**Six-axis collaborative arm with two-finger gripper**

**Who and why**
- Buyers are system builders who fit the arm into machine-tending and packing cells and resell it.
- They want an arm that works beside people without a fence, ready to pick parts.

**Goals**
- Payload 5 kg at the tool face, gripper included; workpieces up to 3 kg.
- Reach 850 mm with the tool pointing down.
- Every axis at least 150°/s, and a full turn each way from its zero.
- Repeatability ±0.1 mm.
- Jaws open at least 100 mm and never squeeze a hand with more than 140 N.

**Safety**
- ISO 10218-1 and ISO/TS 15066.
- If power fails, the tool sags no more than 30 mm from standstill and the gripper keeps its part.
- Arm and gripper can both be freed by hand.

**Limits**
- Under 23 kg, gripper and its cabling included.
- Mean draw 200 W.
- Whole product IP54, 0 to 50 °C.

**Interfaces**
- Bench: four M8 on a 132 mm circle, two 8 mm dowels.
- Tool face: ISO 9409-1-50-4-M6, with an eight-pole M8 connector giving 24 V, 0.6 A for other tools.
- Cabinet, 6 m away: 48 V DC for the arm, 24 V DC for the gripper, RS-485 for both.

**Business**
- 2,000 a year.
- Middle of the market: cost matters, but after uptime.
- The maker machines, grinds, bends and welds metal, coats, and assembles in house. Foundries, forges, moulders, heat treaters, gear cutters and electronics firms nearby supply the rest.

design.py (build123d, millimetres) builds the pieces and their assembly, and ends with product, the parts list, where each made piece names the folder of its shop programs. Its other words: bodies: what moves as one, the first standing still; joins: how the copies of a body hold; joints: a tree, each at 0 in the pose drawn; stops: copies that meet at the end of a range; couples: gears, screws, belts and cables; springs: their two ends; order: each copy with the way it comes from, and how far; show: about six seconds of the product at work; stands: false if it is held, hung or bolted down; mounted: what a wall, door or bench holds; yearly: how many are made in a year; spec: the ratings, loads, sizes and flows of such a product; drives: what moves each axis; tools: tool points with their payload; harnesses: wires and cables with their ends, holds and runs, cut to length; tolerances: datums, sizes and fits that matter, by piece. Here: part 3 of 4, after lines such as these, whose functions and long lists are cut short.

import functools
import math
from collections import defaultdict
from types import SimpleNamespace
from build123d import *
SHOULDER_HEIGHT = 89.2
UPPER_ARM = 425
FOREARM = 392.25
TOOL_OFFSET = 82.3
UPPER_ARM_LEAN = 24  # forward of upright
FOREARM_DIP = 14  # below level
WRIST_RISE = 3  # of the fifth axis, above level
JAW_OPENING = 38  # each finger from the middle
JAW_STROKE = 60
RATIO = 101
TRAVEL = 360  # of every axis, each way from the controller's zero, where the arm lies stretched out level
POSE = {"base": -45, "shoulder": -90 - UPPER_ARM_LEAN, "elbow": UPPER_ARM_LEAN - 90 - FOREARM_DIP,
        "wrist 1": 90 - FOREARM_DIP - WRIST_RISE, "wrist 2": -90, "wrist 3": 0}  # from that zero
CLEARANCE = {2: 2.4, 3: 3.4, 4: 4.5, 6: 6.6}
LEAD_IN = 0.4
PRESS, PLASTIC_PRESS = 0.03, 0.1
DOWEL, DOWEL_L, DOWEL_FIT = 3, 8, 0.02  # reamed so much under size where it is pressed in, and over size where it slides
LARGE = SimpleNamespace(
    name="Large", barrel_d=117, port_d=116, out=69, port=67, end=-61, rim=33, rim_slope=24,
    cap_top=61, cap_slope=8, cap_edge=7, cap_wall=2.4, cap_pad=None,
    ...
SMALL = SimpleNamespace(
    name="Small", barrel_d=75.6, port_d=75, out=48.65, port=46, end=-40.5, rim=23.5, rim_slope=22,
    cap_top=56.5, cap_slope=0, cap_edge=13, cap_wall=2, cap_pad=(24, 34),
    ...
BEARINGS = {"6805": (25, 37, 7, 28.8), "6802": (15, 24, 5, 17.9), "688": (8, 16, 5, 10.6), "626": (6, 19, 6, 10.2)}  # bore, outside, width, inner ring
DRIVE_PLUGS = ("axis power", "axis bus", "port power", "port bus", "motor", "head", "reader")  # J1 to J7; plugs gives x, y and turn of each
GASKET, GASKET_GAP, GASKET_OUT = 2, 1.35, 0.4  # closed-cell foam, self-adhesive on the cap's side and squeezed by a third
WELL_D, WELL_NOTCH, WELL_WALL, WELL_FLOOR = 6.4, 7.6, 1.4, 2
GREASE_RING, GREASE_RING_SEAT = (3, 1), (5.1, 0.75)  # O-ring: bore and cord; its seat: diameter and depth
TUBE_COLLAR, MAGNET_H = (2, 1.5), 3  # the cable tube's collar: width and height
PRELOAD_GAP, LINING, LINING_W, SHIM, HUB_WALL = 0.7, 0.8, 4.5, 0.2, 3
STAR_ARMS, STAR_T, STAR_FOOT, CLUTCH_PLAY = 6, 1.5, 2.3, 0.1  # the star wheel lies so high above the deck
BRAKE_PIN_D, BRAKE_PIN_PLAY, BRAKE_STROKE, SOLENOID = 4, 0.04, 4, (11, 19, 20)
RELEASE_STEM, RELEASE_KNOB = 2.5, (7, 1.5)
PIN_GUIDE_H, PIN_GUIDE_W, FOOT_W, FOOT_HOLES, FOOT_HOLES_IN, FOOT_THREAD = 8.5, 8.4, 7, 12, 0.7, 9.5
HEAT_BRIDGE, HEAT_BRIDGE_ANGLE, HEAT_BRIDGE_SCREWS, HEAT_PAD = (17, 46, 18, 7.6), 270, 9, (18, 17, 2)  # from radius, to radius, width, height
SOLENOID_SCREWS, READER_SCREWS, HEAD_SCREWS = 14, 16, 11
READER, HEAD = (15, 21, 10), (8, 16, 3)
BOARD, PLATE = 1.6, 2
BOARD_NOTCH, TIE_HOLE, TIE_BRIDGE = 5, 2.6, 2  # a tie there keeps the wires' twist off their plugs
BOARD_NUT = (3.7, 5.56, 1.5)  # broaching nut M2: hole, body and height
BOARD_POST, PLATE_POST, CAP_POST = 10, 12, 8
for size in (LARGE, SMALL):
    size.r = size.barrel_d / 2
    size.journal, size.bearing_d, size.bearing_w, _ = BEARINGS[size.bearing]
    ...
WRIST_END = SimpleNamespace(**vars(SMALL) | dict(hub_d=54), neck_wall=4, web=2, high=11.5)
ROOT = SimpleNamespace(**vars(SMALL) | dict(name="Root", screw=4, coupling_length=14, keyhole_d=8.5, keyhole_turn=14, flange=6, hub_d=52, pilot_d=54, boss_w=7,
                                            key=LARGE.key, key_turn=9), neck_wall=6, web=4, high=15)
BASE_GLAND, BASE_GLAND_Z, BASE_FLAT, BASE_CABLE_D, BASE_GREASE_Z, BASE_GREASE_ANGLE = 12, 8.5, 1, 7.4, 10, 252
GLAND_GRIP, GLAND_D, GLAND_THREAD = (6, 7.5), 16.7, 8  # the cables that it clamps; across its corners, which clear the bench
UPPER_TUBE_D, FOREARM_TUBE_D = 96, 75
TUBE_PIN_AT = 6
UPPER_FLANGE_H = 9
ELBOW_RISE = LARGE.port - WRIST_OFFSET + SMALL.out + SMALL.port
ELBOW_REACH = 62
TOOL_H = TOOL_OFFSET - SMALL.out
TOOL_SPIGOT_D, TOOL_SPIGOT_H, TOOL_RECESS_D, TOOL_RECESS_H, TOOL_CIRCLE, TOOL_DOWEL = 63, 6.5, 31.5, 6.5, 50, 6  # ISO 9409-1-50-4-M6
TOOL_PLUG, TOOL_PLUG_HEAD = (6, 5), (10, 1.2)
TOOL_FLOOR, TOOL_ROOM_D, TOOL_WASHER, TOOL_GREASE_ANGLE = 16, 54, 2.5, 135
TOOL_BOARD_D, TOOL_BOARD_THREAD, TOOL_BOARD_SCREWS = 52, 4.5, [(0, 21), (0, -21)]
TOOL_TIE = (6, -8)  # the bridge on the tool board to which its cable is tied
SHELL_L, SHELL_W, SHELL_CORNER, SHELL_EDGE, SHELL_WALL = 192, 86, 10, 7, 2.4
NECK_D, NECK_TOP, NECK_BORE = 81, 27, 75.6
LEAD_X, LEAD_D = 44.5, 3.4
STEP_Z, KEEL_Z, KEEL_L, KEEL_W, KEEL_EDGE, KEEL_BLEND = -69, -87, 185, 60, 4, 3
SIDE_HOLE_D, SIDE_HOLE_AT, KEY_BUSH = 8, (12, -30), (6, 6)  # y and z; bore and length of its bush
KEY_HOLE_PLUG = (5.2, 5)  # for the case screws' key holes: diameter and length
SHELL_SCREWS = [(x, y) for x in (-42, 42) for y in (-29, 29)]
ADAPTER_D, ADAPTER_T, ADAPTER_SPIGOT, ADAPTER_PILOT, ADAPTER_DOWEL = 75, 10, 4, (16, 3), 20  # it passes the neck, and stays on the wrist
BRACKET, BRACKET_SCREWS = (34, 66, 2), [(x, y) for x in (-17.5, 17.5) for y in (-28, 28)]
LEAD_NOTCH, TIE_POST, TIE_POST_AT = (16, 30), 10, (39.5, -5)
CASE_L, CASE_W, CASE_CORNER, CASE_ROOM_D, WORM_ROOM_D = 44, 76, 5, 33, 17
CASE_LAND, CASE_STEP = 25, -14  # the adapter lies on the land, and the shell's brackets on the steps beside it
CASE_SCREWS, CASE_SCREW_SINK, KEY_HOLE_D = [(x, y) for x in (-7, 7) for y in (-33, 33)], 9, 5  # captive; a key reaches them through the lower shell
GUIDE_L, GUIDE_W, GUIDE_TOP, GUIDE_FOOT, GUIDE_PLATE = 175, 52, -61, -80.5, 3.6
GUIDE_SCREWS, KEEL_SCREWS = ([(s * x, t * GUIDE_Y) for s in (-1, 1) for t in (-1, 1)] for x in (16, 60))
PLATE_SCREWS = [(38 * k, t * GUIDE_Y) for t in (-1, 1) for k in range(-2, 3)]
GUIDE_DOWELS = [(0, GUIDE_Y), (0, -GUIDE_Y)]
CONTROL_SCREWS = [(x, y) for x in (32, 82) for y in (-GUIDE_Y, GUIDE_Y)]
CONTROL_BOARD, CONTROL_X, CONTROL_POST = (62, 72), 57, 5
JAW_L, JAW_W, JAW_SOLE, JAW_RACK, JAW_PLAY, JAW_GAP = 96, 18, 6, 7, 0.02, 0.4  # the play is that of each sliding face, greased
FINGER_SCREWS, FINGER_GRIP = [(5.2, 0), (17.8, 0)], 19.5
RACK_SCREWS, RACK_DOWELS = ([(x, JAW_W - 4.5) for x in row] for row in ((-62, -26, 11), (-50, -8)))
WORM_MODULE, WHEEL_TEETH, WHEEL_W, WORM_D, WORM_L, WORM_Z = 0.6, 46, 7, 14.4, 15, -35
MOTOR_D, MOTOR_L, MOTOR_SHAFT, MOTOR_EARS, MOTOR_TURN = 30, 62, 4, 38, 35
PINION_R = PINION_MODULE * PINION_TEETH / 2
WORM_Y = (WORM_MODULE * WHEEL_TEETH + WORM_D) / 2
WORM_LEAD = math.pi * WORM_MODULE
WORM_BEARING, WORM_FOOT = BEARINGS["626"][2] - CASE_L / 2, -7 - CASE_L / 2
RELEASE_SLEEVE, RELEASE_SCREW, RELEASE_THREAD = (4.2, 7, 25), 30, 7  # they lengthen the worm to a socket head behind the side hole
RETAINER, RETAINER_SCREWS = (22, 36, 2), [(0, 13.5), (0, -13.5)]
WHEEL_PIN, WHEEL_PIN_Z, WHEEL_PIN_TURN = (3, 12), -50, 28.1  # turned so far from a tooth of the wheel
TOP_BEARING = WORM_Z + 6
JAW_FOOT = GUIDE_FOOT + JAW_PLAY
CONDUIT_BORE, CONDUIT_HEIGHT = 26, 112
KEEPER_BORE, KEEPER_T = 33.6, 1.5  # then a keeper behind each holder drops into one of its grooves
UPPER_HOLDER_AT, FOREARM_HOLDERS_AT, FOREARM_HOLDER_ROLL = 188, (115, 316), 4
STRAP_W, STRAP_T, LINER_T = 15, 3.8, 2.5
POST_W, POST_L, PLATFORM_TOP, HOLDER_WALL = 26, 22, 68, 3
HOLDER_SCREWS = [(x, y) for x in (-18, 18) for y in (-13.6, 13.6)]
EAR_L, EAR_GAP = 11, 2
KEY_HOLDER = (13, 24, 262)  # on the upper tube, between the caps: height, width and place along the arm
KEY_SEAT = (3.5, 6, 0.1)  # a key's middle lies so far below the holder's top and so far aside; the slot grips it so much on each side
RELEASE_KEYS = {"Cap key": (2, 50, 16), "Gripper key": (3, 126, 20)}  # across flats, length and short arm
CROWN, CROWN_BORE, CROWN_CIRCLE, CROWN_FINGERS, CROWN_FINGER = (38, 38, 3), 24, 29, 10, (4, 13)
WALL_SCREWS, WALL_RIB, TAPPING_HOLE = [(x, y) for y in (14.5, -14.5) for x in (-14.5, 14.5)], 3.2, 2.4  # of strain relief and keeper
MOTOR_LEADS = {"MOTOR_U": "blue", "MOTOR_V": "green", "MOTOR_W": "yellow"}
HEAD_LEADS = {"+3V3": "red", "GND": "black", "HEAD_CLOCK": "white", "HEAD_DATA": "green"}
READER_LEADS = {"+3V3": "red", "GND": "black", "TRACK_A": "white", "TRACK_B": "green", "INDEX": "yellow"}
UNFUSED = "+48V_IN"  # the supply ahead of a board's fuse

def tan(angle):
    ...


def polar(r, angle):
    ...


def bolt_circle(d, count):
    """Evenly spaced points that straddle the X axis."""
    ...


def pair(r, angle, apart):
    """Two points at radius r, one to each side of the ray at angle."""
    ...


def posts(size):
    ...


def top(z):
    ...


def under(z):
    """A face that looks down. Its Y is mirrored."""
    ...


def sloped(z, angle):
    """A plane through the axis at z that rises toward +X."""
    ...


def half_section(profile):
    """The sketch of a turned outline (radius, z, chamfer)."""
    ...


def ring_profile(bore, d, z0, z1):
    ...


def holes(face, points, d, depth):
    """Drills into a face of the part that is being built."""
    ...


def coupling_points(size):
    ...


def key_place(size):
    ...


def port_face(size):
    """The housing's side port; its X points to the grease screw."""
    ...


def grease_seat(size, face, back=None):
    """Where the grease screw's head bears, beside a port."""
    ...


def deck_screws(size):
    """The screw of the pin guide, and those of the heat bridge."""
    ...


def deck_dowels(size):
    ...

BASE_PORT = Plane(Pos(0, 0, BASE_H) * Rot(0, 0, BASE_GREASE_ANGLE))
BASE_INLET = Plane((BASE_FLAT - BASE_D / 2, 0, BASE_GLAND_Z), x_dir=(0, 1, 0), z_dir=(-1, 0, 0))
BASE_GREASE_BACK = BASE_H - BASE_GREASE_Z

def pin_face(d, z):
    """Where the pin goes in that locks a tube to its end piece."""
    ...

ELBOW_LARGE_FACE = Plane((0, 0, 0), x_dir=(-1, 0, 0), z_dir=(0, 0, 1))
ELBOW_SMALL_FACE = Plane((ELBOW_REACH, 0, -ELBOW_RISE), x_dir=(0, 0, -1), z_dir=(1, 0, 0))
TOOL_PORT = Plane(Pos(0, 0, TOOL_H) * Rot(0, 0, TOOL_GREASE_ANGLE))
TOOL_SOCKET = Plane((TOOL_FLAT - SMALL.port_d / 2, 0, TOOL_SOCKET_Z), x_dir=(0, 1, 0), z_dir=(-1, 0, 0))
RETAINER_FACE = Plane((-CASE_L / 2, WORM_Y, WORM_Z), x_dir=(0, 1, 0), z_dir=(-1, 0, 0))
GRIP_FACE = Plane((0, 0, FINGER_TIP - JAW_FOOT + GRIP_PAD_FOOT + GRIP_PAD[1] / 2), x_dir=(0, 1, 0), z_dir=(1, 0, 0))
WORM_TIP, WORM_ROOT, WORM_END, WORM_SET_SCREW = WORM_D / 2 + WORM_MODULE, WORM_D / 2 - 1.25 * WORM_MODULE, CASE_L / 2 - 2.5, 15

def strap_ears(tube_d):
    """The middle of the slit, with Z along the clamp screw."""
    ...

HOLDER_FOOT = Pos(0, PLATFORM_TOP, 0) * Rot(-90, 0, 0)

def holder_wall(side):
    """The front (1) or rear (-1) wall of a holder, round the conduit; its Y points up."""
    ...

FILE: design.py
def make_rotor(size):
    with BuildPart() as rotor:
        revolve(half_section([(size.rotor_seat / 2 + 0.02, 0, LEAD_IN), *ring_profile(size.rotor_seat + 0.04, size.rotor_d, 0, size.stack)[1:]]), Axis.Z)
        with PolarLocations(size.rotor_d / 2, 16):  # gaps between the magnets
            Box(4, 1, size.stack, align=(Align.CENTER, Align.CENTER, Align.MIN), mode=Mode.SUBTRACT)
    return rotor.part


PLUNGER = (1.5, 8, 6)  # its lowest place above the board, length and diameter
PLUNGER_FLOAT = 0.6  # the pin guide takes the side load, and none reaches the board
BRAKE_SPRING = (PLUNGER[0] + PLUNGER[1] + BRAKE_STROKE, SOLENOID[2] - 1)  # its two seats


def make_brake_solenoid():
    with BuildPart() as solenoid:
        with BuildSketch():
            RectangleRounded(*SOLENOID[:2], 1)
        extrude(amount=5)
        Box(SOLENOID[0], SOLENOID[0], SOLENOID[2], align=(Align.CENTER, Align.CENTER, Align.MIN))
        holes(under(PLUNGER[0]), [(0, 0)], PLUNGER[2] + PLUNGER_FLOAT, PLUNGER[1] + BRAKE_STROKE)
        holes(under(PLUNGER[0]), [(0, 0)], 4.6, BRAKE_SPRING[1] - PLUNGER[0])
        holes(under(0), [(0, 0)], BRAKE_PIN_D + PLUNGER_FLOAT, PLUNGER[0])
        holes(under(0), [(0, 0)], RELEASE_STEM + PLUNGER_FLOAT, SOLENOID[2])
        holes(under(0), pair(0, 0, SOLENOID_SCREWS), 2, 4.5)
    return solenoid.part


def make_brake_pin():
    """Drawn pulled in, as it is while the arm has power. With the cap off, the knob on its stem lifts it by hand."""
    foot, tip, r = PLUNGER[0] + BRAKE_STROKE, BRAKE_STROKE + 0.5 - BOARD_POST - BOARD, (BRAKE_PIN_D - BRAKE_PIN_PLAY) / 2
    neck, (knob, high) = SOLENOID[2] + BRAKE_STROKE + 1.5, RELEASE_KNOB
    with BuildPart() as pin:
        revolve(half_section([(0, tip), (r, tip, 0.4), (r, foot), (PLUNGER[2] / 2, foot), (PLUNGER[2] / 2, foot + PLUNGER[1]), (RELEASE_STEM / 2, foot + PLUNGER[1]),
                              (RELEASE_STEM / 2, neck), (knob / 2, neck), (knob / 2, neck + high, 0.4), (0, neck + high)]), Axis.Z)
    return pin.part


def make_encoder_reader():
    with BuildPart() as reader:
        with BuildSketch() as outline:
            Rectangle(*READER[:2])
            chamfer(outline.vertices().group_by(Axis.X)[0], 4)
        extrude(amount=READER[2])
        with Locations((-READER[0] / 2, 0, 5.3)):  # the slot for the code disc
            Box(10, READER[1], 1.8, mode=Mode.SUBTRACT)
        holes(top(READER[2]), pair(2, 0, READER_SCREWS), 2.2, READER[2])
    return reader.part


def make_read_head():
    with BuildPart() as head:
        Box(*HEAD, align=(Align.CENTER, Align.CENTER, Align.MIN))
        with Locations((-2, 0)):
            Box(4, 4, PLATE + 4.2, align=(Align.CENTER, Align.CENTER, Align.MAX))
        holes(top(HEAD[2]), pair(1.5, 0, HEAD_SCREWS), 2.2, HEAD[2])
    return head.part


def make_grommet(bore, groove, panel):
    r = groove / 2
    with BuildPart() as grommet:
        revolve(half_section([(bore / 2, -1, 0.3), (r + 0.9, -1, 0.4), (r + 0.9, 0), (r, 0), (r, panel), (r + 0.9, panel), (r + 0.9, panel + 1.2, 0.4),
                              (bore / 2, panel + 1.2, 0.5)]), Axis.Z)
    return grommet.part


def make_hex_post(length):
    with BuildPart() as post:
        with BuildSketch():
            RegularPolygon(5.5 / 2, 6, major_radius=False, rotation=30)
        extrude(amount=length)
        Cylinder(1.5, 5, align=(Align.CENTER, Align.CENTER, Align.MAX))
        holes(top(length), [(0, 0)], 3, min(5.5, length - 1))
    return post.part


def shank(d, length):
    return [(d / 2, 0), (d / 2, -length, 0.12 * d), (0, -length)]


def key_socket(z, across, depth):
    with BuildSketch(top(z)) as socket:
        RegularPolygon(across / 2, 6, major_radius=False)
    extrude(socket.sketch, -depth, mode=Mode.SUBTRACT)


@functools.cache
def make_cap_screw(d, length):
    head, key = {2: (3.8, 1.5), 3: (5.5, 2.5), 4: (7, 3), 6: (10, 5)}[d]
    with BuildPart() as screw:
        revolve(half_section([(0, d), (head / 2, d, d / 10), (head / 2, 0), *shank(d, length)]), Axis.Z)
        key_socket(d, key, 0.55 * d)
    return screw.part


@functools.cache
def make_button_screw(length):
    with BuildPart() as screw:
        revolve(half_section([(0, 1.65), (1.3, 1.65), (2.2, 1.15), (2.85, 0.3), (2.85, 0), *shank(3, length)]), Axis.Z)
        key_socket(1.65, 2, 1)
    return screw.part


def make_countersunk_screw(length):
    with BuildPart() as screw:
        revolve(half_section([(0, 0), (3.36, 0), (1.5, -1.86), *shank(3, length)[1:]]), Axis.Z)
        key_socket(0, 2, 1.3)
    return screw.part


def make_tapping_screw(length):
    with BuildPart() as screw:
        revolve(half_section([(0, 2.4), (1.8, 2.4), (2.75, 1.4), (2.75, 0), (1.45, 0), (1.45, 2.3 - length), (0.3, -length), (0, -length)]), Axis.Z)
        for turn in (0, 90):
            with Locations((0, 0, 2.4)):
                Box(3, 0.6, 2.6, rotation=(0, 0, turn), mode=Mode.SUBTRACT)
    return screw.part


def make_set_screw():
    with BuildPart() as screw:
        revolve(half_section([(0, 0), *shank(3, 3)]), Axis.Z)
        key_socket(0, 1.5, 1.2)
    return screw.part


def make_coupling_screw(size):
    """A hexagon screw with a captive washer."""
    across, head, washer = {3: (5.5, 2, 0.5), 4: (7, 2.8, 0.8)}[size.screw]
    with BuildPart() as screw:
        revolve(half_section([(0, washer), (size.screw, washer), (size.screw, 0), *shank(size.screw, size.coupling_length - washer)]), Axis.Z)
        with BuildSketch(top(washer)):
            RegularPolygon(across / 2, 6, major_radius=False)
        extrude(amount=head)
    return screw.part


def make_hex_key(across, length, arm):
    """Drawn with a sharp bend; the long arm points to Z and the short one to Y."""
    with BuildPart() as key:
        for plane, reach in ((Plane.XY, length), (Plane.ZX, arm)):
            with BuildSketch(plane):
                Polygon(*[polar(across / math.sqrt(3), 60 * k) for k in range(6)], align=None)
            extrude(amount=reach)
    return key.part


def make_lock_nut():  # ISO 10511 M4
    with BuildPart() as nut:
        with BuildSketch():
            RegularPolygon(3.5, 6, major_radius=False)
        extrude(amount=3.2)
        revolve(half_section([(0, 3.2), (3.3, 3.2), (2.8, 5), (0, 5)]), Axis.Z)
        holes(top(5), [(0, 0)], 4, 5)
    return nut.part


def make_board_nut():
    """Its knurled shank is drawn at the size of the hole that it bites into"""
    hole, body, high = BOARD_NUT
    with BuildPart() as nut:
        revolve(half_section([(1, -high), ((hole + PRESS) / 2, -high, 0.2), ((hole + PRESS) / 2, 0), (body / 2, 0), (body / 2, high), (1, high)]), Axis.Z)
    return nut.part


def make_dowel(d, length):
    with BuildPart() as dowel:
        revolve(half_section([(0, 0), (d / 2, 0, d / 10), (d / 2, length, d / 10), (0, length)]), Axis.Z)
    return dowel.part


def make_key(width, length):  # DIN 6885 A
    with BuildPart() as key:
        with BuildSketch():
            SlotOverall(length, width)
        extrude(amount=width / 2, both=True)
    return key.part


def make_o_ring(bore, cord):
    with BuildPart() as ring:
        Torus((bore + cord) / 2, cord / 2)
    return ring.part


def make_heat_pad():
    """Drawn free; the transistors squeeze it by 0.6."""
    with BuildPart() as pad:
        Box(*HEAT_PAD, align=(Align.MIN, Align.CENTER, Align.MIN))
    return pad.part


def make_blanking_plug():
    (d, length), (head, high) = TOOL_PLUG, TOOL_PLUG_HEAD
    with BuildPart() as plug:
        revolve(half_section([(0, -length), (d / 2 + PRESS, -length, 0.5), (d / 2 + PRESS, 0), (head / 2, 0), (head / 2, high, 0.5), (0, high)]), Axis.Z)
        holes(top(high), [(0, 0)], d - 2, length)
    return plug.part


def make_gland():  # M12 x 1.5
    with BuildPart() as gland:
        revolve(half_section([(0, -GLAND_THREAD), (6, -GLAND_THREAD), (6, 5.5), (GLAND_D / 2, 5.5), (GLAND_D / 2, 16), (6, 22), (0, 22)]), Axis.Z)
        with BuildSketch():
            RegularPolygon(7.5, 6, major_radius=False)
            Circle(GLAND_D / 2, mode=Mode.INTERSECT)
        extrude(amount=3.5)
        holes(top(22), [(0, 0)], BASE_CABLE_D, 30)
    return gland.part


def make_panel_connector(d, pins):
    """A round connector that screws in from the front; its leads leave at the back."""
    with BuildPart() as connector:
        revolve(half_section(ring_profile(0, d, -6, d + 1)), Axis.Z)
        with BuildSketch():
            RegularPolygon(d / 2 + 1, 6, major_radius=False)
        extrude(amount=2)
        holes(top(d + 1), [(0, 0)], d - 2, d - 2)
        with PolarLocations(d / 4, pins):
            Cylinder(d / 24, d, align=(Align.CENTER, Align.CENTER, Align.MIN))
    return connector.part


def make_gripper_motor():
    """Its shaft points to -Z from the flange at z = 0."""
    with BuildPart() as motor:
        revolve(half_section([(MOTOR_SHAFT / 2 + 0.03, -2), (WORM_ROOM_D / 2 - 0.01, -2, 0.3), (WORM_ROOM_D / 2 - 0.01, 0), (MOTOR_D / 2, 0), (MOTOR_D / 2, MOTOR_L, 1),
                              (0, MOTOR_L), (0, MOTOR_L - 10), (MOTOR_SHAFT / 2 + 0.03, MOTOR_L - 10)]), Axis.Z)
        with BuildSketch():
            SlotCenterToCenter(MOTOR_EARS, 7)
            Circle(MOTOR_D / 4, mode=Mode.SUBTRACT)
        extrude(amount=3)
        holes(top(3), pair(0, 90, MOTOR_EARS), CLEARANCE[3], 3)
    return motor.part


def make_gripper_motor_shaft():
    with BuildPart() as shaft:
        revolve(half_section([(0, -12), (MOTOR_SHAFT / 2, -12, 0.3), (MOTOR_SHAFT / 2, MOTOR_L - 10.2), (0, MOTOR_L - 10.2)]), Axis.Z)
        with Locations((-MOTOR_SHAFT / 2, 0, -8)):  # the flat for the set screw
            Box(1, MOTOR_SHAFT, 8, mode=Mode.SUBTRACT)
    return shaft.part


# ---- Where the copies stand, what they move with, what holds them and the order they go in
places, bodies = defaultdict(list), defaultdict(list, foot=[])
joins, joints, couples, drives, stops, springs, order = [], [], [], [], [], [], []
FLIP = Rot(180, 0, 0)


def place(piece, body, *locations):
    """Adds copies of a piece to a body and gives their names."""
    names = [f"{piece}-{len(places[piece]) + k + 1}" for k in range(len(locations))]
    places[piece] += locations
    bodies[body] += names
    return names


def pattern(frame, points, z=0, turn=Rot()):
    return [frame * Pos(x, y, z) * turn for x, y in points]


def point(frame, *xyz):
    return [round(v, 3) for v in (frame * Pos(*xyz)).position]


def way(frame, *xyz):
    return [round(v, 6) for v in (frame * Pos(*xyz)).position - frame.position]


def put(copies, direction=None, travel=40, **more):
    return {"put": copies, **({"from": direction, "travel": travel} if direction else {}), **more}


def group(name, steps, direction=None, travel=40, **more):
    return [{"group": name, "steps": steps}, put(["@" + name], direction, travel, **more)]


def join(firsts, seconds, how):
    joins.extend([a, b, how] for a in firsts for b in seconds)


def bearing(name, frame, turning, fixed, shaft):
    inner = place(f"{name} inner ring", turning, frame)
    join(inner, shaft, "press")
    return inner + place(f"{name} outer ring", fixed, frame)

def joint_module(name, size, at, mate, case_body, output_body):
    """One joint: its housing stands at `at`, and its output flange lies on the face `mate`."""
    kind, rotor_body, star_body, pin_body = size.name, f"{name} rotor", f"{name} slip clutch", f"{name} brake"
    out, up, down = mate * Pos(0, 0, size.out), way(at, 0, 0, 1), way(at, 0, 0, -1)
    level = lambda z: at * Pos(0, 0, z)
    spoke = lambda r, angle, z: at * Rot(0, 0, angle) * Pos(r, 0, z)

    housing = place(f"{kind} housing", case_body, at)
    stator = place(f"{kind} stator", case_body, level(size.stack_foot))
    shaft = place(f"{kind} motor shaft", rotor_body, spoke(0, size.reader_angle, 0))
    rotor = place(f"{kind} rotor", rotor_body, level(size.stack_foot))
    sleeve = place(f"{kind} sleeve bearing", rotor_body, level(size.sleeve_foot))
    front, rear = (bearing(f"{kind} bearing", level(z), rotor_body, case_body, shaft) for z in (size.front_bearing, size.rear_bearing))
    shield = place(f"{kind} bearing shield", case_body, at)
    shield_seal = place(f"{kind} motor seal", case_body, level(size.shield_seal))
    preload = place(f"{kind} bearing wave washer", case_body, level(size.front_bearing - PRELOAD_GAP))
    flexspline = place(f"{kind} flexspline", case_body, at)
    spline = place(f"{kind} circular spline", output_body, out)
    cam = place(f"{kind} wave generator", rotor_body, at)
    gear_screws = place(f"{kind} gear screw", case_body, *pattern(at, bolt_circle(size.gear_circle, size.gear_count), size.gear_foot, FLIP))
    flange = place(f"{kind} output flange", output_body, out)
    flange_seal = place(f"{kind} output seal", output_body, out * Pos(0, 0, size.flange_seal + size.seal_w) * FLIP)
    tube = place(f"{kind} cable tube", output_body, mate)
    flange_screws = place(f"{kind} output screw", output_body, *pattern(mate, bolt_circle(size.output_circle, size.output_count), size.screw + 0.3, FLIP))
    ring, band = place(f"{kind} slide ring", case_body, at), place(f"{kind} band", case_body, at)
    clutch_plates = place(f"{kind} clutch plate", rotor_body, *[spoke(0, size.reader_angle, z) for z in (size.clutch, size.clutch_top - size.clutch_plate)])
    linings = place(f"{kind} friction washer", rotor_body, level(size.star_foot - LINING), level(size.star_foot + STAR_T))
    star = place(f"{kind} star wheel", star_body, spoke(0, size.brake_angle + 180 / STAR_ARMS, size.star_foot))
    clutch_spring = place(f"{kind} clutch disc spring", rotor_body, level(size.clutch_top))
    shim, circlip = place(f"{kind} clutch shim", rotor_body, level(size.circlip - SHIM)), place(f"{kind} circlip", rotor_body, level(size.circlip))
    guide = place("Brake pin guide", case_body, spoke(size.brake_r, size.brake_angle, size.deck))
    guide_dowels = place("Dowel", case_body, *pattern(at, deck_dowels(size), size.deck - DOWEL_L / 2))
    on_deck = [guide_dowels, guide, place("Deck screw with thread lock", case_body, *pattern(at, deck_screws(size)[:1], size.deck + PIN_GUIDE_H - 0.04))]
    if size is LARGE:
        bridge = place("Heat bridge", case_body, spoke(0, HEAT_BRIDGE_ANGLE, size.deck))
        pad = place("Thermal pad", case_body, spoke(HEAT_BRIDGE[0], HEAT_BRIDGE_ANGLE, size.deck + HEAT_BRIDGE[3]))
        on_deck += [bridge, place("Deck screw with thread lock", case_body, *pattern(at, deck_screws(size)[1:], size.deck + HEAT_BRIDGE[3] - 0.04)), pad]
        join(pad, bridge, "glue")  # by its tacky side
    board_posts = place("Board post", case_body, *[spoke(size.post_r, angle, size.deck) for angle in size.post_angles])
    plate_posts = place("Plate post", case_body, *[spoke(size.post_r, angle, size.board_top) for angle in size.post_angles])
    cap_posts = place("Cap post", case_body, *[spoke(size.post_r, angle, size.plate + PLATE) for angle in size.post_angles])
    board = place(f"{kind} drive board", case_body, level(size.board))
    brake_at, reader_at = spoke(size.brake_r, size.brake_angle, size.board_top), spoke(size.reader_r, size.reader_angle, size.board_top)
    solenoid, pin = place("Brake solenoid", case_body, brake_at), place("Brake pin", pin_body, brake_at)
    spring = place("Brake spring", case_body, brake_at * Pos(0, 0, BRAKE_SPRING[0]))
    solenoid_screws = place("Fine screw", case_body, *pattern(brake_at, pair(0, 0, SOLENOID_SCREWS), -BOARD, FLIP))
    hub, disc = place(f"{kind} encoder hub", rotor_body, spoke(0, size.reader_angle, 0)), place(f"{kind} code disc", rotor_body, level(size.disc))
    hub_screw = place("Set screw with thread lock", rotor_body, spoke(size.clutch_seat / 2 + HUB_WALL, size.reader_angle, size.hub_screw) * Rot(0, 90, 0))
    reader = place("Motor encoder reader", case_body, reader_at)
    reader_screws = place("Reader screw", case_body, *pattern(reader_at, pair(2, 0, READER_SCREWS), READER[2]))
    reader_nuts = place("Reader nut", case_body, *pattern(reader_at, pair(2, 0, READER_SCREWS), -BOARD, FLIP))
    magnet = place(f"{kind} output encoder ring", output_body, out * Pos(0, 0, size.tube_top - MAGNET_H))
    plate, bush = place(f"{kind} cover plate", case_body, level(size.plate)), place(f"{kind} wire bush", case_body, level(size.plate))
    head_at = spoke(size.head_r, size.head_angle, size.plate + PLATE)
    head = place("Output encoder head", case_body, head_at)
    head_screws = place("Fine screw", case_body, *pattern(head_at, pair(1.5, 0, HEAD_SCREWS), HEAD[2]))
    gasket = place(f"{kind} cap gasket", case_body, at * sloped(size.rim, size.rim_slope).location * Pos(GASKET_GAP / 2 * tan(size.rim_slope), 0))
    cap = place(f"{kind} cap", case_body, at)
    cap_screws = place("Button screw", case_body, *pattern(at, posts(size), size.cap_seat + WELL_FLOOR))

    # "press" on a band means stretched on; the glue of rear bearing, cable tube and magnet ring is a removable retaining compound
    # For service the cable tube is pressed out from the cap's side, which strips its magnet ring off and frees the output flange.
    for a, b, how in ((stator + rear[1:], housing, "glue"), (rotor, shaft, "glue"), (cam, shaft, "press"), (shield_seal, shield, "press"), (flange_seal, flange, "press"),
                      (tube, flange, "glue"), (band, housing + ring, "press"), (circlip, shaft, "snap"), (sleeve, shaft, "press"), (disc, hub, "glue"),
                      (magnet, tube, "glue"), (reader_nuts, board, "press"), (guide_dowels, housing, "press"), (gasket, cap, "glue")):
        join(a, b, how)

    carried = case_body in ("shoulder", "upper arm") and name != "elbow"  # the first two joints ride on their own outputs
    on, moves = (output_body, case_body) if carried else (case_body, output_body)
    joints.extend([{"name": name, "type": "hinge", "on": on, "moves": moves, "at": point(at, 0, 0, 0), "axis": up, "range": [-TRAVEL - POSE[name], TRAVEL - POSE[name]]},
                   {"name": rotor_body, "type": "hinge", "on": case_body, "moves": rotor_body, "at": point(at, 0, 0, 0), "axis": up},
                   {"name": star_body, "type": "hinge", "on": rotor_body, "moves": star_body, "at": point(at, 0, 0, size.clutch), "axis": up, "holds_by": linings[1:] + star},
                   {"name": pin_body, "type": "slide", "on": case_body, "moves": pin_body, "at": point(brake_at, 0, 0, 0), "axis": down,
                    "range": [0, BRAKE_STROKE], "holds_by": solenoid + pin}])
    stops.extend({"joint": pin_body, "at": end, "between": pin + solenoid} for end in (0, BRAKE_STROKE))
    springs.append({"copy": spring[0], "from": [case_body, point(brake_at, 0, 0, BRAKE_SPRING[1])], "to": [pin_body, point(brake_at, 0, 0, BRAKE_SPRING[0])]})
    couples.append({"follows": rotor_body, "drive": name, "ratio": -RATIO if carried else RATIO, "between": cam + (flexspline if carried else spline), "unit": True})
    drives.append({"joint": name, "by": stator + rotor, "rated": size.rated, "peak": size.peak, "speed": 180, "brake": True})

    steps = [put(housing), put(stator, down, 100),
             *group(f"{name} shaft", [put(shaft), put(sleeve, up), put(rotor, up, 70), put(rear, up), put(front, down, 60)], down, 130),
             *group(f"{name} shield", [put(shield), put(shield_seal, up), put(preload, up)], down, 70),
             put(flexspline + spline + cam, down, 70), put(gear_screws, down, 70),
             *group(f"{name} output", [put(flange), put(flange_seal, up)], down, 70), put(flange_screws, down), put(tube, down, 130),
             *[put(copy, up, 60) for copy in (clutch_plates[:1], linings[:1], star, linings[1:], clutch_plates[1:], clutch_spring, shim, circlip,
                                              magnet, *on_deck, board_posts)],
             *group(f"{name} board", [put(board), put(reader_nuts, down), put(solenoid + pin + spring, up), put(solenoid_screws, down)], up, 60),
             put(plate_posts, up), *group(f"{name} encoder", [put(hub), put(disc, up)], up),
             put(hub_screw, way(reader_at, 1, 0, 0)), put(reader, way(reader_at, 1, 0, 0)), put(reader_screws, up),
             *group(f"{name} plate", [put(plate), put(bush, up), put(head, up), put(head_screws, up)], up), put(cap_posts, up)]
    # The ring is sprung open at its scarf. The band is not opened: it waits on the housing and is stretched over the ring
    closing = [put(ring, in_place="opened"), put(band, in_place="opened"), *group(f"{name} cap", [put(cap), put(gasket, down)], up, 70), put(cap_screws, up)]
    return SimpleNamespace(name=name, size=size, at=at, body=case_body, steps=steps, closing=closing,
                           housing=housing[0], stator=stator[0], board=board[0], bush=bush[0], head=head[0], head_at=head_at,
                           reader=reader[0], reader_at=reader_at, reader_screw=reader_screws[0], last=cap_posts[0])


def port_screws(size, frame, face, body, coupling=True, grease=True, geared=True, back=None):
    """The steps that set a port's hexagon screws, its grease screw and, if a gear lies on it, the O-ring of the grease way."""
    at, plug = frame * face.location, frame * grease_seat(size, face, back).location
    steps = [put(place(f"{size.name} coupling screw", body, *pattern(at, coupling_points(size), size.flange)), way(at, 0, 0, 1))] if coupling else []
    if grease:
        steps.append(put(place("Grease screw", body, plug), way(plug, 0, 0, 1)))
    if grease and geared:
        steps.append(put(place("Grease O-ring", body, at * Pos(size.grease_inlet, 0, -GREASE_RING_SEAT[1] / 2)), way(at, 0, 0, 1)))
    return steps


def coupling_key(size, at, body, port, through_seam=True):
    """The step that beds a key in a port's face, in retaining compound. It reaches a keyhole flange through the open seam."""
    at = at * key_place(size)
    key = place("Large coupling key" if size.key == LARGE.key else "Small coupling key", body, at)
    join(key, [port], "glue")
    return put(key, path=[way(at, 0, 0, size.flange + size.key[0] / 2 + 0.5), way(at, -12, 0, 0), way(at, 0, 60, 0)]) if through_seam else put(key, way(at, 0, 0, 1))


def tube_pins(tube, d, body, ends):
    """The steps that pin a tube to its end pieces, each given by its frame and its height."""
    faces = [at * pin_face(d, high + TUBE_PIN_AT).location for at, high in ends]
    pins = place("Dowel", body, *[face * Pos(0, 0, -DOWEL_L) for face in faces])
    join(pins, tube, "press")
    return [put([pin], way(face, 0, 0, 1)) for pin, face in zip(pins, faces)]


def bayonet(name, steps, size, face, side=1):
    """A group that comes over the screws' heads and is turned home. Side -1: the group carries the screws."""
    # The screws stand loose until then, and a thin spanner tightens them through the open seam; the order puts them in at their last depth
    return group(name, steps, way(face, 0, 0, side), 60, turn={"at": point(face, 0, 0, 0), "axis": way(face, 0, 0, -side), "angle": size.keyhole_turn})


def conduit_holder(kind, tube_d, frame, body, tube):
    """The steps that thread a liner and a strap with its holder onto a tube."""
    ears, foot, along = frame * strap_ears(tube_d).location, frame * HOLDER_FOOT, way(frame, 0, 0, 1)
    liner, strap, holder = place(f"{kind} liner", body, frame), place(f"{kind} strap", body, frame), place("Conduit holder", body, foot)
    screws = place("Tapping screw", body, *pattern(foot, HOLDER_SCREWS, -HOLDER_WALL, FLIP))
    screw = place("Strap screw", body, ears * Pos(0, 0, EAR_GAP / 2 + STRAP_T))
    nut = place("Strap nut", body, ears * FLIP * Pos(0, 0, EAR_GAP / 2 + STRAP_T))
    join(liner, tube, "press")
    join(strap, liner, "clamp")
    return [put(liner, along, 280), *group(holder[0].lower(), [put(strap), put(holder, way(foot, 0, 0, 1)), put(screws, way(foot, 0, 0, -1))], along, 300),
            put(screw, way(ears, 0, 0, 1), 20), put(nut, way(ears, 0, 0, -1), 8)]


def conduit_keeper(frame, body):
    """The steps that drop a keeper into the groove behind a holder, and screw it on."""
    wall_at = frame * HOLDER_FOOT * holder_wall(-1).location
    return [put(place("Conduit keeper", body, wall_at), way(wall_at, 0, 1, 0)),
            put(place("Holder screw", body, *pattern(wall_at, WALL_SCREWS[:2], KEEPER_T)), way(wall_at, 0, 0, 1), 20)]


def link_frame(origin, z, x):
    return Plane(origin, x_dir=x, z_dir=z).location


LARGE_PORT, SMALL_PORT = port_face(LARGE).location, port_face(SMALL).location
base_at = Rot(0, 0, 225)
upper_arm_at = Pos(-LARGE.port - LARGE.out, 0, SHOULDER_HEIGHT) * Rot(UPPER_ARM_LEAN, 0, 0)
elbow_point = (upper_arm_at * Pos(0, 0, UPPER_ARM)).position
forearm_at = Pos(elbow_point) * Pos(LARGE.out + ELBOW_RISE, 0, 0) * Rot(90 + FOREARM_DIP, 0, 0)
bend_at = link_frame(elbow_point + (LARGE.out, 0, 0), (-1, 0, 0), way(forearm_at, 0, 0, 1))
wrist_point = (forearm_at * Pos(0, 0, FOREARM)).position
wrist_at = Pos(wrist_point) * Pos(-SMALL.out - SMALL.port, 0, 0) * Rot(-WRIST_RISE, 0, 0)
axis_at = [link_frame((0, 0, SHOULDER_HEIGHT), (0, 0, 1), (-1, 0, 0)),
           link_frame(upper_arm_at.position, (-1, 0, 0), way(upper_arm_at, 0, 0, 1)),
           link_frame(elbow_point, (-1, 0, 0), way(upper_arm_at, 0, 0, -1)),
           link_frame(wrist_point, (1, 0, 0), way(forearm_at, 0, 0, -1)),
           wrist_at * Rot(-90, 0, 0),
           wrist_at * Pos(0, -SMALL.out - SMALL.port, 0) * Rot(0, 0, 90)]
gripper_at = wrist_at * Pos(0, -SMALL.out - SMALL.port, -TOOL_OFFSET)
tool_at = gripper_at * Rot(0, 0, -90)
mate_at = [base_at * BASE_PORT.location, axis_at[0] * LARGE_PORT, bend_at * ELBOW_LARGE_FACE.location,
           axis_at[4] * SMALL_PORT, axis_at[5] * SMALL_PORT, tool_at * TOOL_PORT.location]
holder_at = [upper_arm_at * Pos(0, 0, UPPER_HOLDER_AT), *[forearm_at * Pos(0, 0, s) * Rot(0, 0, FOREARM_HOLDER_ROLL) for s in FOREARM_HOLDERS_AT]]

base_plate = place("Base plate", "foot", base_at)
modules = j1, j2, j3, j4, j5, j6 = [joint_module(name, size, axis_at[k], mate_at[k], *links) for k, (name, size, *links) in enumerate([
    ("base", LARGE, "shoulder", "foot"), ("shoulder", LARGE, "upper arm", "shoulder"), ("elbow", LARGE, "upper arm", "forearm"),
    ("wrist 1", SMALL, "forearm", "inner wrist"), ("wrist 2", SMALL, "inner wrist", "outer wrist"), ("wrist 3", SMALL, "outer wrist", "hand")])]

# Base and shoulder
inlet_at = base_at * BASE_INLET.location
order += [put(base_plate), put(place("Base gland", "foot", inlet_at), way(inlet_at, 0, 0, 1)), *port_screws(LARGE, base_at, BASE_PORT, "foot", back=BASE_GREASE_BACK),
          *bayonet("base joint", j1.steps + port_screws(LARGE, j1.at, port_face(LARGE), j1.body), LARGE, mate_at[0]),
          coupling_key(LARGE, mate_at[0], "foot", base_plate[0]),
          *bayonet("shoulder joint", j2.steps + port_screws(LARGE, j2.at, port_face(LARGE), j2.body, coupling=False, geared=False), LARGE, mate_at[1]),
          coupling_key(LARGE, mate_at[1], j1.body, j1.housing), coupling_key(LARGE, j2.at * LARGE_PORT, j2.body, j2.housing, through_seam=False)]

# Upper arm
outward, inward = way(upper_arm_at, 0, 0, 1), way(upper_arm_at, 0, 0, -1)
upper_tube = place("Upper tube", "upper arm", j2.at * LARGE_PORT * Pos(0, 0, UPPER_FLANGE_H))
upper_flanges = place("Upper tube flange", "upper arm", j2.at * LARGE_PORT, j3.at * LARGE_PORT)
tube_screws = [[put(place("Tube screw with thread lock", "upper arm", at * Pos(x, y, LARGE.flange)), path=[way(at, 0, 0, 20), way(at, 3 * x, 3 * y, 0)]) for x, y in coupling_points(LARGE)]
               for at in (j2.at * LARGE_PORT, j3.at * LARGE_PORT)]
join(upper_flanges, upper_tube, "glue")  # epoxy, cured in a jig that lines up the two keyways; the pins' holes are reamed there
key_holder = place("Key holder", "upper arm", upper_arm_at * Pos(0, 0, KEY_HOLDER[2]))
join(key_holder, upper_tube, "press")
order += [*group("upper tube", [put(upper_tube), *conduit_holder("Upper arm", UPPER_TUBE_D, holder_at[0], "upper arm", upper_tube), put(key_holder, outward, 200),
                                put(upper_flanges[:1], inward), put(upper_flanges[1:], outward),
                                *tube_pins(upper_tube, UPPER_TUBE_D, "upper arm", [(j.at * LARGE_PORT, UPPER_FLANGE_H) for j in (j2, j3)])], outward), *tube_screws[0],
          *group("elbow joint", j3.steps + port_screws(LARGE, j3.at, port_face(LARGE), j3.body, coupling=False, geared=False)
                 + [coupling_key(LARGE, j3.at * LARGE_PORT, j3.body, j3.housing, through_seam=False)], outward), *tube_screws[1]]

# Forearm
outward, inward = way(forearm_at, 0, 0, 1), way(forearm_at, 0, 0, -1)
end_at = [bend_at * ELBOW_SMALL_FACE.location, j4.at * SMALL_PORT]
forearm_tube = place("Forearm tube", "forearm", forearm_at * Pos(0, 0, ELBOW_REACH + ROOT.high))
forearm_ends = place("Forearm root", "forearm", end_at[0]) + place("Forearm end", "forearm", end_at[1])
seam_at = [at * Pos(0, 0, SMALL.out + end.flange - SMALL.flange) for at, end in zip(end_at, (ROOT, WRIST_END))]
end_rings, end_bands = place("Small slide ring", "forearm", *seam_at), place("Small band", "forearm", *seam_at)
join(forearm_ends, forearm_tube, "glue")  # likewise
joins += [[band, seat, "press"] for band, *seats in zip(end_bands, forearm_ends, end_rings) for seat in seats]
order += [*bayonet("elbow bend", [put(place("Elbow bend", "forearm", bend_at)), *port_screws(LARGE, bend_at, ELBOW_LARGE_FACE, "forearm"),
                                  *port_screws(ROOT, bend_at, ELBOW_SMALL_FACE, "forearm", grease=False)], LARGE, mate_at[2], -1),
          coupling_key(LARGE, mate_at[2], "forearm", "Elbow bend-1"),
          *bayonet("forearm tube", [put(forearm_tube),
                                    *[step for at in holder_at[1:] for step in conduit_holder("Forearm", FOREARM_TUBE_D, at, "forearm", forearm_tube)],
                                    put(forearm_ends[:1], inward), put(forearm_ends[1:], outward),
                                    *tube_pins(forearm_tube, FOREARM_TUBE_D, "forearm", zip(end_at, (ROOT.high, WRIST_END.high)))], ROOT, end_at[0]),
          coupling_key(ROOT, end_at[0], "forearm", "Elbow bend-1"),
          *bayonet("wrist 1 joint", j4.steps + port_screws(SMALL, j4.at, port_face(SMALL), j4.body, geared=False), SMALL, end_at[1], -1),
          coupling_key(SMALL, end_at[1], j4.body, j4.housing), put(end_rings, in_place="opened"),
          put(end_bands, in_place="opened")]  # closed bands that wait on the tube and are stretched over the seams
order += conduit_keeper(holder_at[0], "upper arm") + conduit_keeper(holder_at[1], "forearm")

# Wrist and tool flange
up, down = way(gripper_at, 0, 0, 1), way(gripper_at, 0, 0, -1)
outlet_at = tool_at * TOOL_SOCKET.location
order += [*bayonet("wrist 2 joint", j5.steps + port_screws(SMALL, j5.at, port_face(SMALL), j5.body), SMALL, mate_at[3], -1),
          coupling_key(SMALL, mate_at[3], j5.body, j5.housing),
          *bayonet("wrist 3 joint", j6.steps + port_screws(SMALL, j6.at, port_face(SMALL), j6.body), SMALL, mate_at[4], -1),
          coupling_key(SMALL, mate_at[4], j6.body, j6.housing),
          *bayonet("tool flange", [put(place("Tool flange", "hand", tool_at)), put(place("Tool connector", "hand", outlet_at), way(outlet_at, 0, 0, 1)),
                                   put(place("Tool board washer", "hand", *pattern(tool_at, TOOL_BOARD_SCREWS, TOOL_FLOOR)), up),
                                   put(place("Tool board", "hand", tool_at * Pos(0, 0, TOOL_FLOOR + TOOL_WASHER)), up),
                                   put(place("Tool board screw", "hand", *pattern(tool_at, TOOL_BOARD_SCREWS, TOOL_FLOOR + TOOL_WASHER + BOARD)), up),
                                   *port_screws(SMALL, tool_at, TOOL_PORT, "hand")], SMALL, mate_at[5], -1),
          coupling_key(SMALL, mate_at[5], "hand", "Tool flange-1"), put(place("Blanking plug", "hand", tool_at * Pos(0, 0, TOOL_RECESS_H) * FLIP), down),
          *[step for module in modules for step in module.closing]]
join(["Blanking plug-1"], ["Tool flange-1"], "press")


def gripper():
    """A motor turns a worm, its wheel turns a pinion, and that drives two racks apart."""
    at, right, left = gripper_at, way(gripper_at, 1, 0, 0), way(gripper_at, -1, 0, 0)
    level = lambda z: at * Pos(0, 0, z)
    worm_at = at * link_frame((0, WORM_Y, WORM_Z), (1, 0, 0), (0, -1, 0))
    motor_at, retainer_at = worm_at * Pos(0, 0, CASE_L / 2), at * RETAINER_FACE.location
    pinion_at = at * Rot(0, 0, -math.degrees(JAW_OPENING / PINION_R))
    jaw_at = [at * Rot(0, 0, turn) * Pos(JAW_OPENING, 0, JAW_FOOT) for turn in (0, 180)]

    adapter, dowel = place("Gripper adapter", "hand", at), place("Tool dowel", "hand", at * Pos(0, TOOL_CIRCLE / 2, -(ADAPTER_T + ADAPTER_DOWEL) / 2))
    adapter_screws = place("Adapter screw with thread lock", "hand", *pattern(at, bolt_circle(TOOL_CIRCLE, 4), 6.4 - ADAPTER_T, FLIP))
    upper, light, lower = (place(name, "hand", at) for name in ("Upper shell", "Light band", "Lower shell"))
    bracket_at = [level(CASE_STEP) * Rot(0, 0, turn) for turn in (0, 180)]
    brackets = place("Shell bracket", "hand", *bracket_at)
    bracket_screws = place("Plate screw with thread lock", "hand", *[spot for frame in bracket_at for spot in pattern(frame, BRACKET_SCREWS[2:], BRACKET[2])])
    shell_screws = place("Shell screw", "hand", *pattern(at, SHELL_SCREWS, CASE_STEP, FLIP))
    mouth = place("Lead mouth", "hand", at * Pos(LEAD_X, 0, NECK_TOP))
    key_bush = place("Key bush", "hand", at * Pos(-SHELL_L / 2, *SIDE_HOLE_AT) * Rot(0, 90, 0))
    side_plug = place("Blanking plug", "hand", at * Pos(-SHELL_L / 2, *SIDE_HOLE_AT) * Rot(0, -90, 0))
    hole_plugs = place("Key hole plug", "hand", *pattern(at, CASE_SCREWS, STEP_Z + SHELL_WALL - KEY_HOLE_PLUG[1]))
    tie_post = place("Tie post", "hand", at * Pos(*TIE_POST_AT, CASE_STEP) * FLIP)
    guide, case = place("Guide body", "hand", at), place("Gear case", "hand", at)
    dowels = place("Case dowel", "hand", *pattern(at, GUIDE_DOWELS, GUIDE_TOP - 4))
    guide_screws = place("Guide screw", "hand", *pattern(at, GUIDE_SCREWS, GUIDE_FOOT + 4.5, FLIP))
    case_screws = place("Case screw", "hand", *pattern(at, CASE_SCREWS, GUIDE_TOP + CASE_SCREW_SINK, FLIP))
    plate = place("Guide plate", "hand", level(GUIDE_FOOT - GUIDE_PLATE))
    plate_screws = place("Guide plate screw with thread lock", "hand", *pattern(at, PLATE_SCREWS, GUIDE_FOOT - GUIDE_PLATE + 0.04, FLIP))
    keel_screws = place("Keel screw", "hand", *pattern(at, KEEL_SCREWS, KEEL_Z + 0.04, FLIP))
    pinion = place("Pinion shaft", "pinion", pinion_at)
    wheel = place("Worm wheel", "pinion", pinion_at * Pos(0, 0, WORM_Z) * Rot(0, 0, -WHEEL_PIN_TURN))
    wheel_pin = place("Wheel pin", "pinion", pinion_at * Pos(-WHEEL_PIN[1] / 2, 0, WHEEL_PIN_Z) * Rot(0, 90, 0))
    low, high = (bearing("Pinion bearing", level(z), "pinion", "hand", pinion) for z in (GUIDE_TOP - BEARINGS["688"][2], TOP_BEARING))
    worm = place("Worm", "worm", worm_at)
    worm_bearing = bearing("Worm bearing", worm_at * Pos(0, 0, -CASE_L / 2), "worm", "hand", worm)
    circlip = place("Worm circlip", "worm", retainer_at)
    release_at = worm_at * Pos(0, 0, WORM_FOOT - RELEASE_SLEEVE[2])
    release_sleeve, release_screw = place("Release sleeve", "worm", release_at), place("Release screw with thread lock", "worm", release_at * FLIP)
    retainer, retainer_screws = place("Bearing retainer", "hand", retainer_at), place("Gripper screw with thread lock", "hand", *pattern(retainer_at, RETAINER_SCREWS, RETAINER[2]))
    set_screw = place("Set screw with thread lock", "worm", worm_at * Pos(-MOTOR_SHAFT / 2 - 2.5, 0, WORM_SET_SCREW) * Rot(0, -90, 0))
    motor, motor_shaft = place("Gripper motor", "hand", motor_at * Rot(0, 0, 90 + MOTOR_TURN)), place("Gripper motor shaft", "worm", motor_at)
    motor_screws = place("Gripper screw with thread lock", "hand", *pattern(motor_at, pair(0, MOTOR_TURN, MOTOR_EARS), 3))
    control_posts = place("Control post", "hand", *pattern(at, CONTROL_SCREWS, GUIDE_TOP))
    control = place("Gripper board", "hand", at * Pos(CONTROL_X, 0, GUIDE_TOP + CONTROL_POST))
    control_screws = place("Control screw", "hand", *pattern(at, CONTROL_SCREWS, GUIDE_TOP + CONTROL_POST + BOARD))
    join(dowel, adapter, "press"), join(dowels, guide, "press"), join(wheel_pin, pinion, "press"), join(circlip, worm, "snap")
    join(mouth, upper, "press"), join(key_bush, lower, "press")
    join(side_plug, key_bush, "press"), join(hole_plugs, lower, "press")
    join(low[1:], guide, "glue"), join(high[1:], case, "glue")  # retaining compound

    jaw_steps, finger_steps = [], []
    for name, frame in zip(("right jaw", "left jaw"), jaw_at):
        jaw, rack, finger = place("Jaw", name, frame), place("Rack", name, frame * Pos(0, 0, JAW_SOLE)), place("Finger", name, frame)
        rack_screws = place("Gripper screw with thread lock", name, *pattern(frame, RACK_SCREWS, 3.2, FLIP))
        screws = place("Finger screw", name, *pattern(frame, FINGER_SCREWS, -FINGER_GRIP, FLIP))
        rack_dowels = place("Dowel", name, *pattern(frame, RACK_DOWELS, JAW_SOLE - DOWEL_L / 2))
        pad = place("Grip pad", name, frame * GRIP_FACE.location)
        join(rack_dowels, jaw, "press"), join(pad, finger, "glue")
        jaw_steps += group(name, [put(jaw), put(rack_dowels, up), put(rack, up), put(rack_screws, down)], down)
        finger_steps += [*group(f"{name} finger", [put(finger), put(pad, way(frame, -1, 0, 0))], down), put(screws, down, 70)]
        joints.append({"name": name, "type": "slide", "on": "hand", "moves": name, "at": point(frame, 0, 0, 0), "axis": way(frame, 1, 0, 0),
                       "range": [-JAW_OPENING, JAW_STROKE - JAW_OPENING]})
        stops.append({"joint": name, "at": JAW_STROKE - JAW_OPENING, "between": jaw + guide})
    stops.append({"joint": "right jaw", "at": -JAW_OPENING, "between": ["Grip pad-1", "Grip pad-2"]})
    joints.extend([{"name": "pinion", "type": "hinge", "on": "hand", "moves": "pinion", "at": point(at, 0, 0, WORM_Z), "axis": down},
                   {"name": "worm", "type": "hinge", "on": "hand", "moves": "worm", "at": point(worm_at, 0, 0, 0), "axis": right}])
    couples.extend([{"follows": "pinion", "drive": "right jaw", "ratio": math.degrees(1 / PINION_R), "between": pinion + ["Rack-1"]},
                    {"follows": "left jaw", "drive": "pinion", "ratio": math.radians(PINION_R), "between": ["Rack-2"] + pinion},
                    {"follows": "worm", "drive": "pinion", "ratio": -WHEEL_TEETH, "between": worm + wheel}])
    drives.append({"joint": "right jaw", "by": motor + motor_shaft, "rated": 150, "peak": 400, "speed": 60})  # both fingers' forces added
    # The motor's current limits the grip to 140 N. It is set on a load cell with the worm run in and freshly greased, when the jaws press hardest.
    # The gripper is rated for a dry workpiece of 3 kg: at a friction of 0.7 its pads hold 98 N, and 56 N when a dry worm has let the grip fall to 80 N.

    steps = [put(guide), put(dowels, up), put(low, up), put(pinion, down, 70), put(wheel, up, 50), put(wheel_pin, way(pinion_at, 1, 0, 0)), put(high, up),
             *group("gear case", [put(case), put(worm_bearing, left), put(retainer, left), put(retainer_screws, left)], up, 60),
             put(guide_screws, down), *jaw_steps, put(plate, down), put(plate_screws, down),
             put(worm, right, 60, lead=WORM_LEAD, at=point(worm_at, 0, 0, 0)), put(circlip, left),
             put(control_posts, up), put(control, up, 60), put(control_screws, up), put(motor + motor_shaft, right, 80),
             put(motor_screws, right, 80), put(set_screw, way(at, 0, 1, 0)),
             *group("gripper head", [put(upper), put(mouth, up), put(brackets, down), put(shell_screws, down), put(tie_post, down)], up, 60), put(bracket_screws, up, 60),
             put(light, down, 90), put(release_sleeve, left, 70), put(release_screw, left, 70), put(case_screws, down, 70),
             *group("gripper tub", [put(lower), put(key_bush, left), put(side_plug, left)], down, 90), put(keel_screws, down), *finger_steps]
    # The gripper goes on closed and tested. Its four captive screws are drawn at their last depth, and are driven once it sits on the adapter
    return [*group("adapter", [put(adapter), put(dowel, up)], down), put(adapter_screws, down), *group("gripper", steps, down, 60), put(hole_plugs, down)]


order += gripper()
# The gripper is longer than the wrist's offset: for a full turn of wrist 1 it is first turned, so that it passes the forearm with its narrow side.
next(joint for joint in joints if joint["name"] == "wrist 1")["after"] = {"wrist 3": -90}

# Lead tube and crown. Both are threaded onto the gripper's leads, and are pushed home when these are plugged in.
store_at, crown_at = holder_at[1] * Pos(0, CONDUIT_HEIGHT, 0), holder_at[2] * HOLDER_FOOT * holder_wall(1).location
lead_tube, crown, outlet_bush = place("Lead tube", "forearm", store_at), place("Strain relief", "forearm", crown_at), place("Outlet bush", "forearm", crown_at)
join(outlet_bush, crown, "press")
order += [put(lead_tube, way(store_at, 0, 0, 1), 220), *conduit_keeper(holder_at[2], "forearm"),
          *group("crown", [put(crown), put(outlet_bush, way(crown_at, 0, 0, -1))], way(crown_at, 0, 0, 1)),
          put(place("Holder screw", "forearm", *pattern(crown_at, WALL_SCREWS, CROWN[2])), way(crown_at, 0, 0, 1))]

# The keys that free arm and gripper by hand
for name, side in zip(RELEASE_KEYS, (1, -1)):
    release_key = place(name, "upper arm", upper_arm_at * Pos(KEY_SEAT[0] - KEY_HOLDER[0] - UPPER_TUBE_D / 2, side * KEY_SEAT[1], KEY_HOLDER[2] - RELEASE_KEYS[name][1] / 2)
                        * Rot(0, 0, 90 - 90 * side))
    join(release_key, key_holder, "press")
    order.append(put(release_key, way(upper_arm_at, -1, 0, 0)))

# ---- Wiring
# 48 V, 4.2 A (12 A for seconds): from the cabinet through the base cable and from board to board. An electronic breaker in the cabinet trips at a lasting 5 A,
# which the wires bear as far as wrist 1; a slow 3 A fuse at the inlet of each wrist board, and 1 A on the tool board, guard the thinner wires beyond.
# The stop circuit first slows the motors, then cuts this supply and the gripper's 24 V, and all brakes fall in.
# If the supply fails, capacitors on each drive board keep its lower transistors on, which short the motor's windings until the pin has caught.
# The cabinet holds the mains and the braking resistor, and earths the return of both supplies; nothing in the arm is fed with more than 48 V.
# That is the return's only bond: each board's ground meets its housing through 1 Mohm and 4.7 nF, so that no motor current crosses bearings or gear teeth.
# The base cable has power cores of 1.5 mm2, which lose 2.1 V at 12 A, and a twisted pair in a screen of its own; the gland earths the base plate by that screen.
# 12 V, 0.4 A and 3.3 V, 0.1 A: from two converters on each drive board, for its gate drivers and brake, and for its controller and encoders.
# A brake takes its 3 W for 0.2 s, to pull in; the board then holds it by pulses of 30%, at 0.3 W.
# RS-485: a twisted pair beside the supply, through every board to its termination on the tool board. On the short links its wires are listed singly
# Each joint: motor on J5, output encoder on J6 and motor encoder on J7, each by its leads; the brake solenoid (J8) stands on the board.
# 0, 12 or 24 V, 0.6 A: for the tool connector, from a current-limited 1 A converter of its own, which the tool board's controller switches.
# 24 V, 1.5 A and RS-485 for the gripper: from the cabinet through the conduit; its motor is on J3 and its Hall sensors on J4 of the gripper board.
harnesses = []
BASE_CORES = ("red 1.5 mm2", "black 1.5 mm2", "white 0.14 mm2", "black 0.14 mm2")
SHORT_WAY = [(0.48, 0.13, 0.2)]
TWIST_LOOP = SHORT_WAY + [(0.48, 0.28, 0.04), (0.5, 0.3, -0.07), (0.56, 0.12, -0.07)]  # in the port, as shares of the board's diameter
TOOL_LOOP = [(4, -18), (-6, -20), (-15, -10), (-8, 0)]  # in the tool flange, from the tie to the axis


def plug(module, name):
    """What is threaded through the cable tube or the motor cup gets its housing afterwards."""
    return {"board": module.board, "ref": f"J{DRIVE_PLUGS.index(name) + 1}", "fitted_in_place": name.startswith(("axis", "motor")),
            **({"keyed": "red housing and socket"} if name.startswith("port") else {})}


def leads(copy, frame, at, out, row, pitch):
    return {"on": copy, "by": "lead", "at": point(frame, *at), "out": way(frame, *out), "row": way(frame, *row), "pitch": pitch}


def pigtail(name, after, unit, board, through, colours, wire, amps):
    harnesses.append({"name": name, "after": after, "ends": {"unit": unit, "board": board}, "runs": [["unit", *through, "board"]],
                      "wires": [[net, f"unit.{pin}", f"board.{pin}", f"{wire} {colour}", amps] for pin, (net, colour) in enumerate(colours.items(), 1)]})


def board_side(module, kind, loop=False):
    """How a link's cable ends in a joint: "axis" through its tube and bush, "port" tied to the edge of its board; a loop adds length for the twist."""
    size, at, name = module.size, module.at, f"{module.name} {kind}"
    names = [f"{name} power", f"{name} bus"]
    if kind == "axis":
        hold = {"by": module.bush, "at": point(at, 0, 0, size.plate + PLATE / 2), "along": way(at, 0, 0, 1)}
        through = [point(at, 0, 0, z) for z in (0, -size.out)]
    else:
        hold = {"tie": module.board, "at": point(at, size.board_d / 2 - BOARD_NOTCH + size.bush_bore / 2, size.tie_y, size.board + BOARD / 2), "along": way(at, 0, -1, 0.5)}
        through = [point(at, *(size.board_d * share for share in shares)) for shares in (TWIST_LOOP if loop else SHORT_WAY)] + [point(at, size.port - 1, 0, 0)]
    return SimpleNamespace(ends={end: plug(module, end.removeprefix(f"{module.name} ")) for end in names}, holds={name: hold},
                           runs=[[name, length, end] for length, end in zip(size.tails[kind], names)],
                           start=name, through=through, pins=[f"{end}.{pin}" for end in names for pin in (1, 2)])


def plain_side(name, end, *through):
    return SimpleNamespace(ends={name: end}, holds={}, runs=[], start=name, through=list(through), pins=[f"{name}.{pin}" for pin in (1, 2, 3, 4)])


def link_cable(name, after, first, length, second, gauge, amps, to_fuse=False, **cover):
    """Supply and bus from one board to the next. On the short links the wires lie loose, to take up the twist. All are laid at the controller's zero."""
    cores = [(f"+48V>{UNFUSED}" if to_fuse else "+48V", f"{gauge} silicone red", amps), ("GND", f"{gauge} silicone black", amps),
             ("BUS_A", "AWG26 silicone white", 0.03), ("BUS_B", "AWG26 silicone black", 0.03)]
    trunk = {"via": [first.start, length, *first.through, *second.through[::-1], second.start], **cover}
    harnesses.append({"name": name, "after": after, "ends": first.ends | second.ends, "holds": first.holds | second.holds, "runs": [*first.runs, trunk, *second.runs],
                      "wires": [[net, a, b, wire, load] for (net, wire, load), a, b in zip(cores, first.pins, second.pins)]})

for module in modules:
    size, at = module.size, module.at
    y, z, d = size.lead_hole
    winding = leads(module.stator, at, (math.sqrt((size.stator_d / 2 - 2.5) ** 2 - y ** 2), y, z), (1, 0, 0), (0, 1, 0), d / 3.4)
    pigtail(f"{module.name} motor leads".capitalize(), module.last, winding, plug(module, "motor"),
            [size.tails["motor"], point(at, size.board_d / 2 - 2.5, y + 1, size.board)], MOTOR_LEADS, *size.motor_wire)
    pigtail(f"{module.name} encoder leads".capitalize(), module.last, leads(module.head, module.head_at, (HEAD[0] / 2, -3, HEAD[2] / 2), (1, 0, 0), (0, 1, 0), 0.8),
            plug(module, "head"), [size.tails["head"]], HEAD_LEADS, "AWG30 PTFE", 0.02)
    pigtail(f"{module.name} reader leads".capitalize(), module.reader_screw, leads(module.reader, module.reader_at, (READER[0] / 2, 0, READER[2] - 2), (1, 0, 0), (0, 1, 0), 0.8),
            plug(module, "reader"), [size.tails["reader"]], READER_LEADS, "AWG30 PTFE", 0.03)

# Behind the gland its cores are spliced to fine-stranded wires, which take the base joint's twist.
inlet = plain_side("inlet", {"by": "splice", "at": point(inlet_at, 0, 0, -16), "along": way(inlet_at, 0, 0, -1)}, point(inlet_at, 14, 0, -62))
link_cable("Base cable", "@base joint", inlet, 201, board_side(j1, "axis"), "AWG20", 4.2)
base_cable = harnesses[-1]  # fast in the base plate; it goes on for 6 m to its plug at the cabinet
base_cable["ends"]["cabinet"] = {"by": "open", "at": point(inlet_at, 0, 0, 70), "out": way(inlet_at, 0, 0, -1)}
base_cable["holds"]["gland"] = {"by": "Base gland-1", "at": point(inlet_at, 0, 0, 10), "along": way(inlet_at, 0, 0, 1)}
base_cable["runs"].append(["cabinet", 60.2, "gland", 26.1, "inlet"])
base_cable["cables"] = [{"kind": "2x1.5 + 2x0.14 screened hybrid cable", "d": BASE_CABLE_D, "from": "cabinet", "to": "inlet",
                         "cores": [[net, str(pin), str(pin), core, load] for pin, ((net, *_, load), core) in enumerate(zip(base_cable["wires"], BASE_CORES), 1)]}]
link_cable("Shoulder cable", "@shoulder joint", board_side(j1, "port", loop=True), 222, board_side(j2, "axis"), "AWG20", 3.6)
link_cable("Upper arm cable", "@elbow joint", board_side(j2, "port"), 392, board_side(j3, "port"), "AWG20", 2.4, cover="twisted")
elbow = board_side(j3, "axis")
elbow.through += [point(bend_at, 12, 0, -35), point(end_at[0], 0, 0, ROOT.high)]
link_cable("Forearm cable", "@wrist 1 joint", elbow, 530, board_side(j4, "port"), "AWG22", 1.5, to_fuse=True, cover="twisted")
link_cable("Inner wrist cable", "@wrist 2 joint", board_side(j4, "axis"), 155, board_side(j5, "port", loop=True), "AWG24", 1.1, to_fuse=True)
link_cable("Outer wrist cable", "@wrist 3 joint", board_side(j5, "axis"), 155, board_side(j6, "port", loop=True), "AWG24", 0.7, to_fuse=True)
tie_at = tool_at * Pos(*TOOL_TIE, TOOL_FLOOR + TOOL_WASHER + BOARD + SMALL.bush_bore / 2)
outlet = plain_side("tool", {"board": "Tool board-1", "ref": "J1", "after": "Tool board-1"}, *[point(tool_at, x, y, TOOL_H - 7) for x, y in TOOL_LOOP])
outlet.holds["tool tie"] = {"tie": "Tool board-1", "at": point(tie_at, 0, 0, 0), "along": way(tie_at, 0, -1, 0), "after": "Tool board-1"}
outlet.start, outlet.runs = "tool tie", [["tool tie", 12, "tool"]]
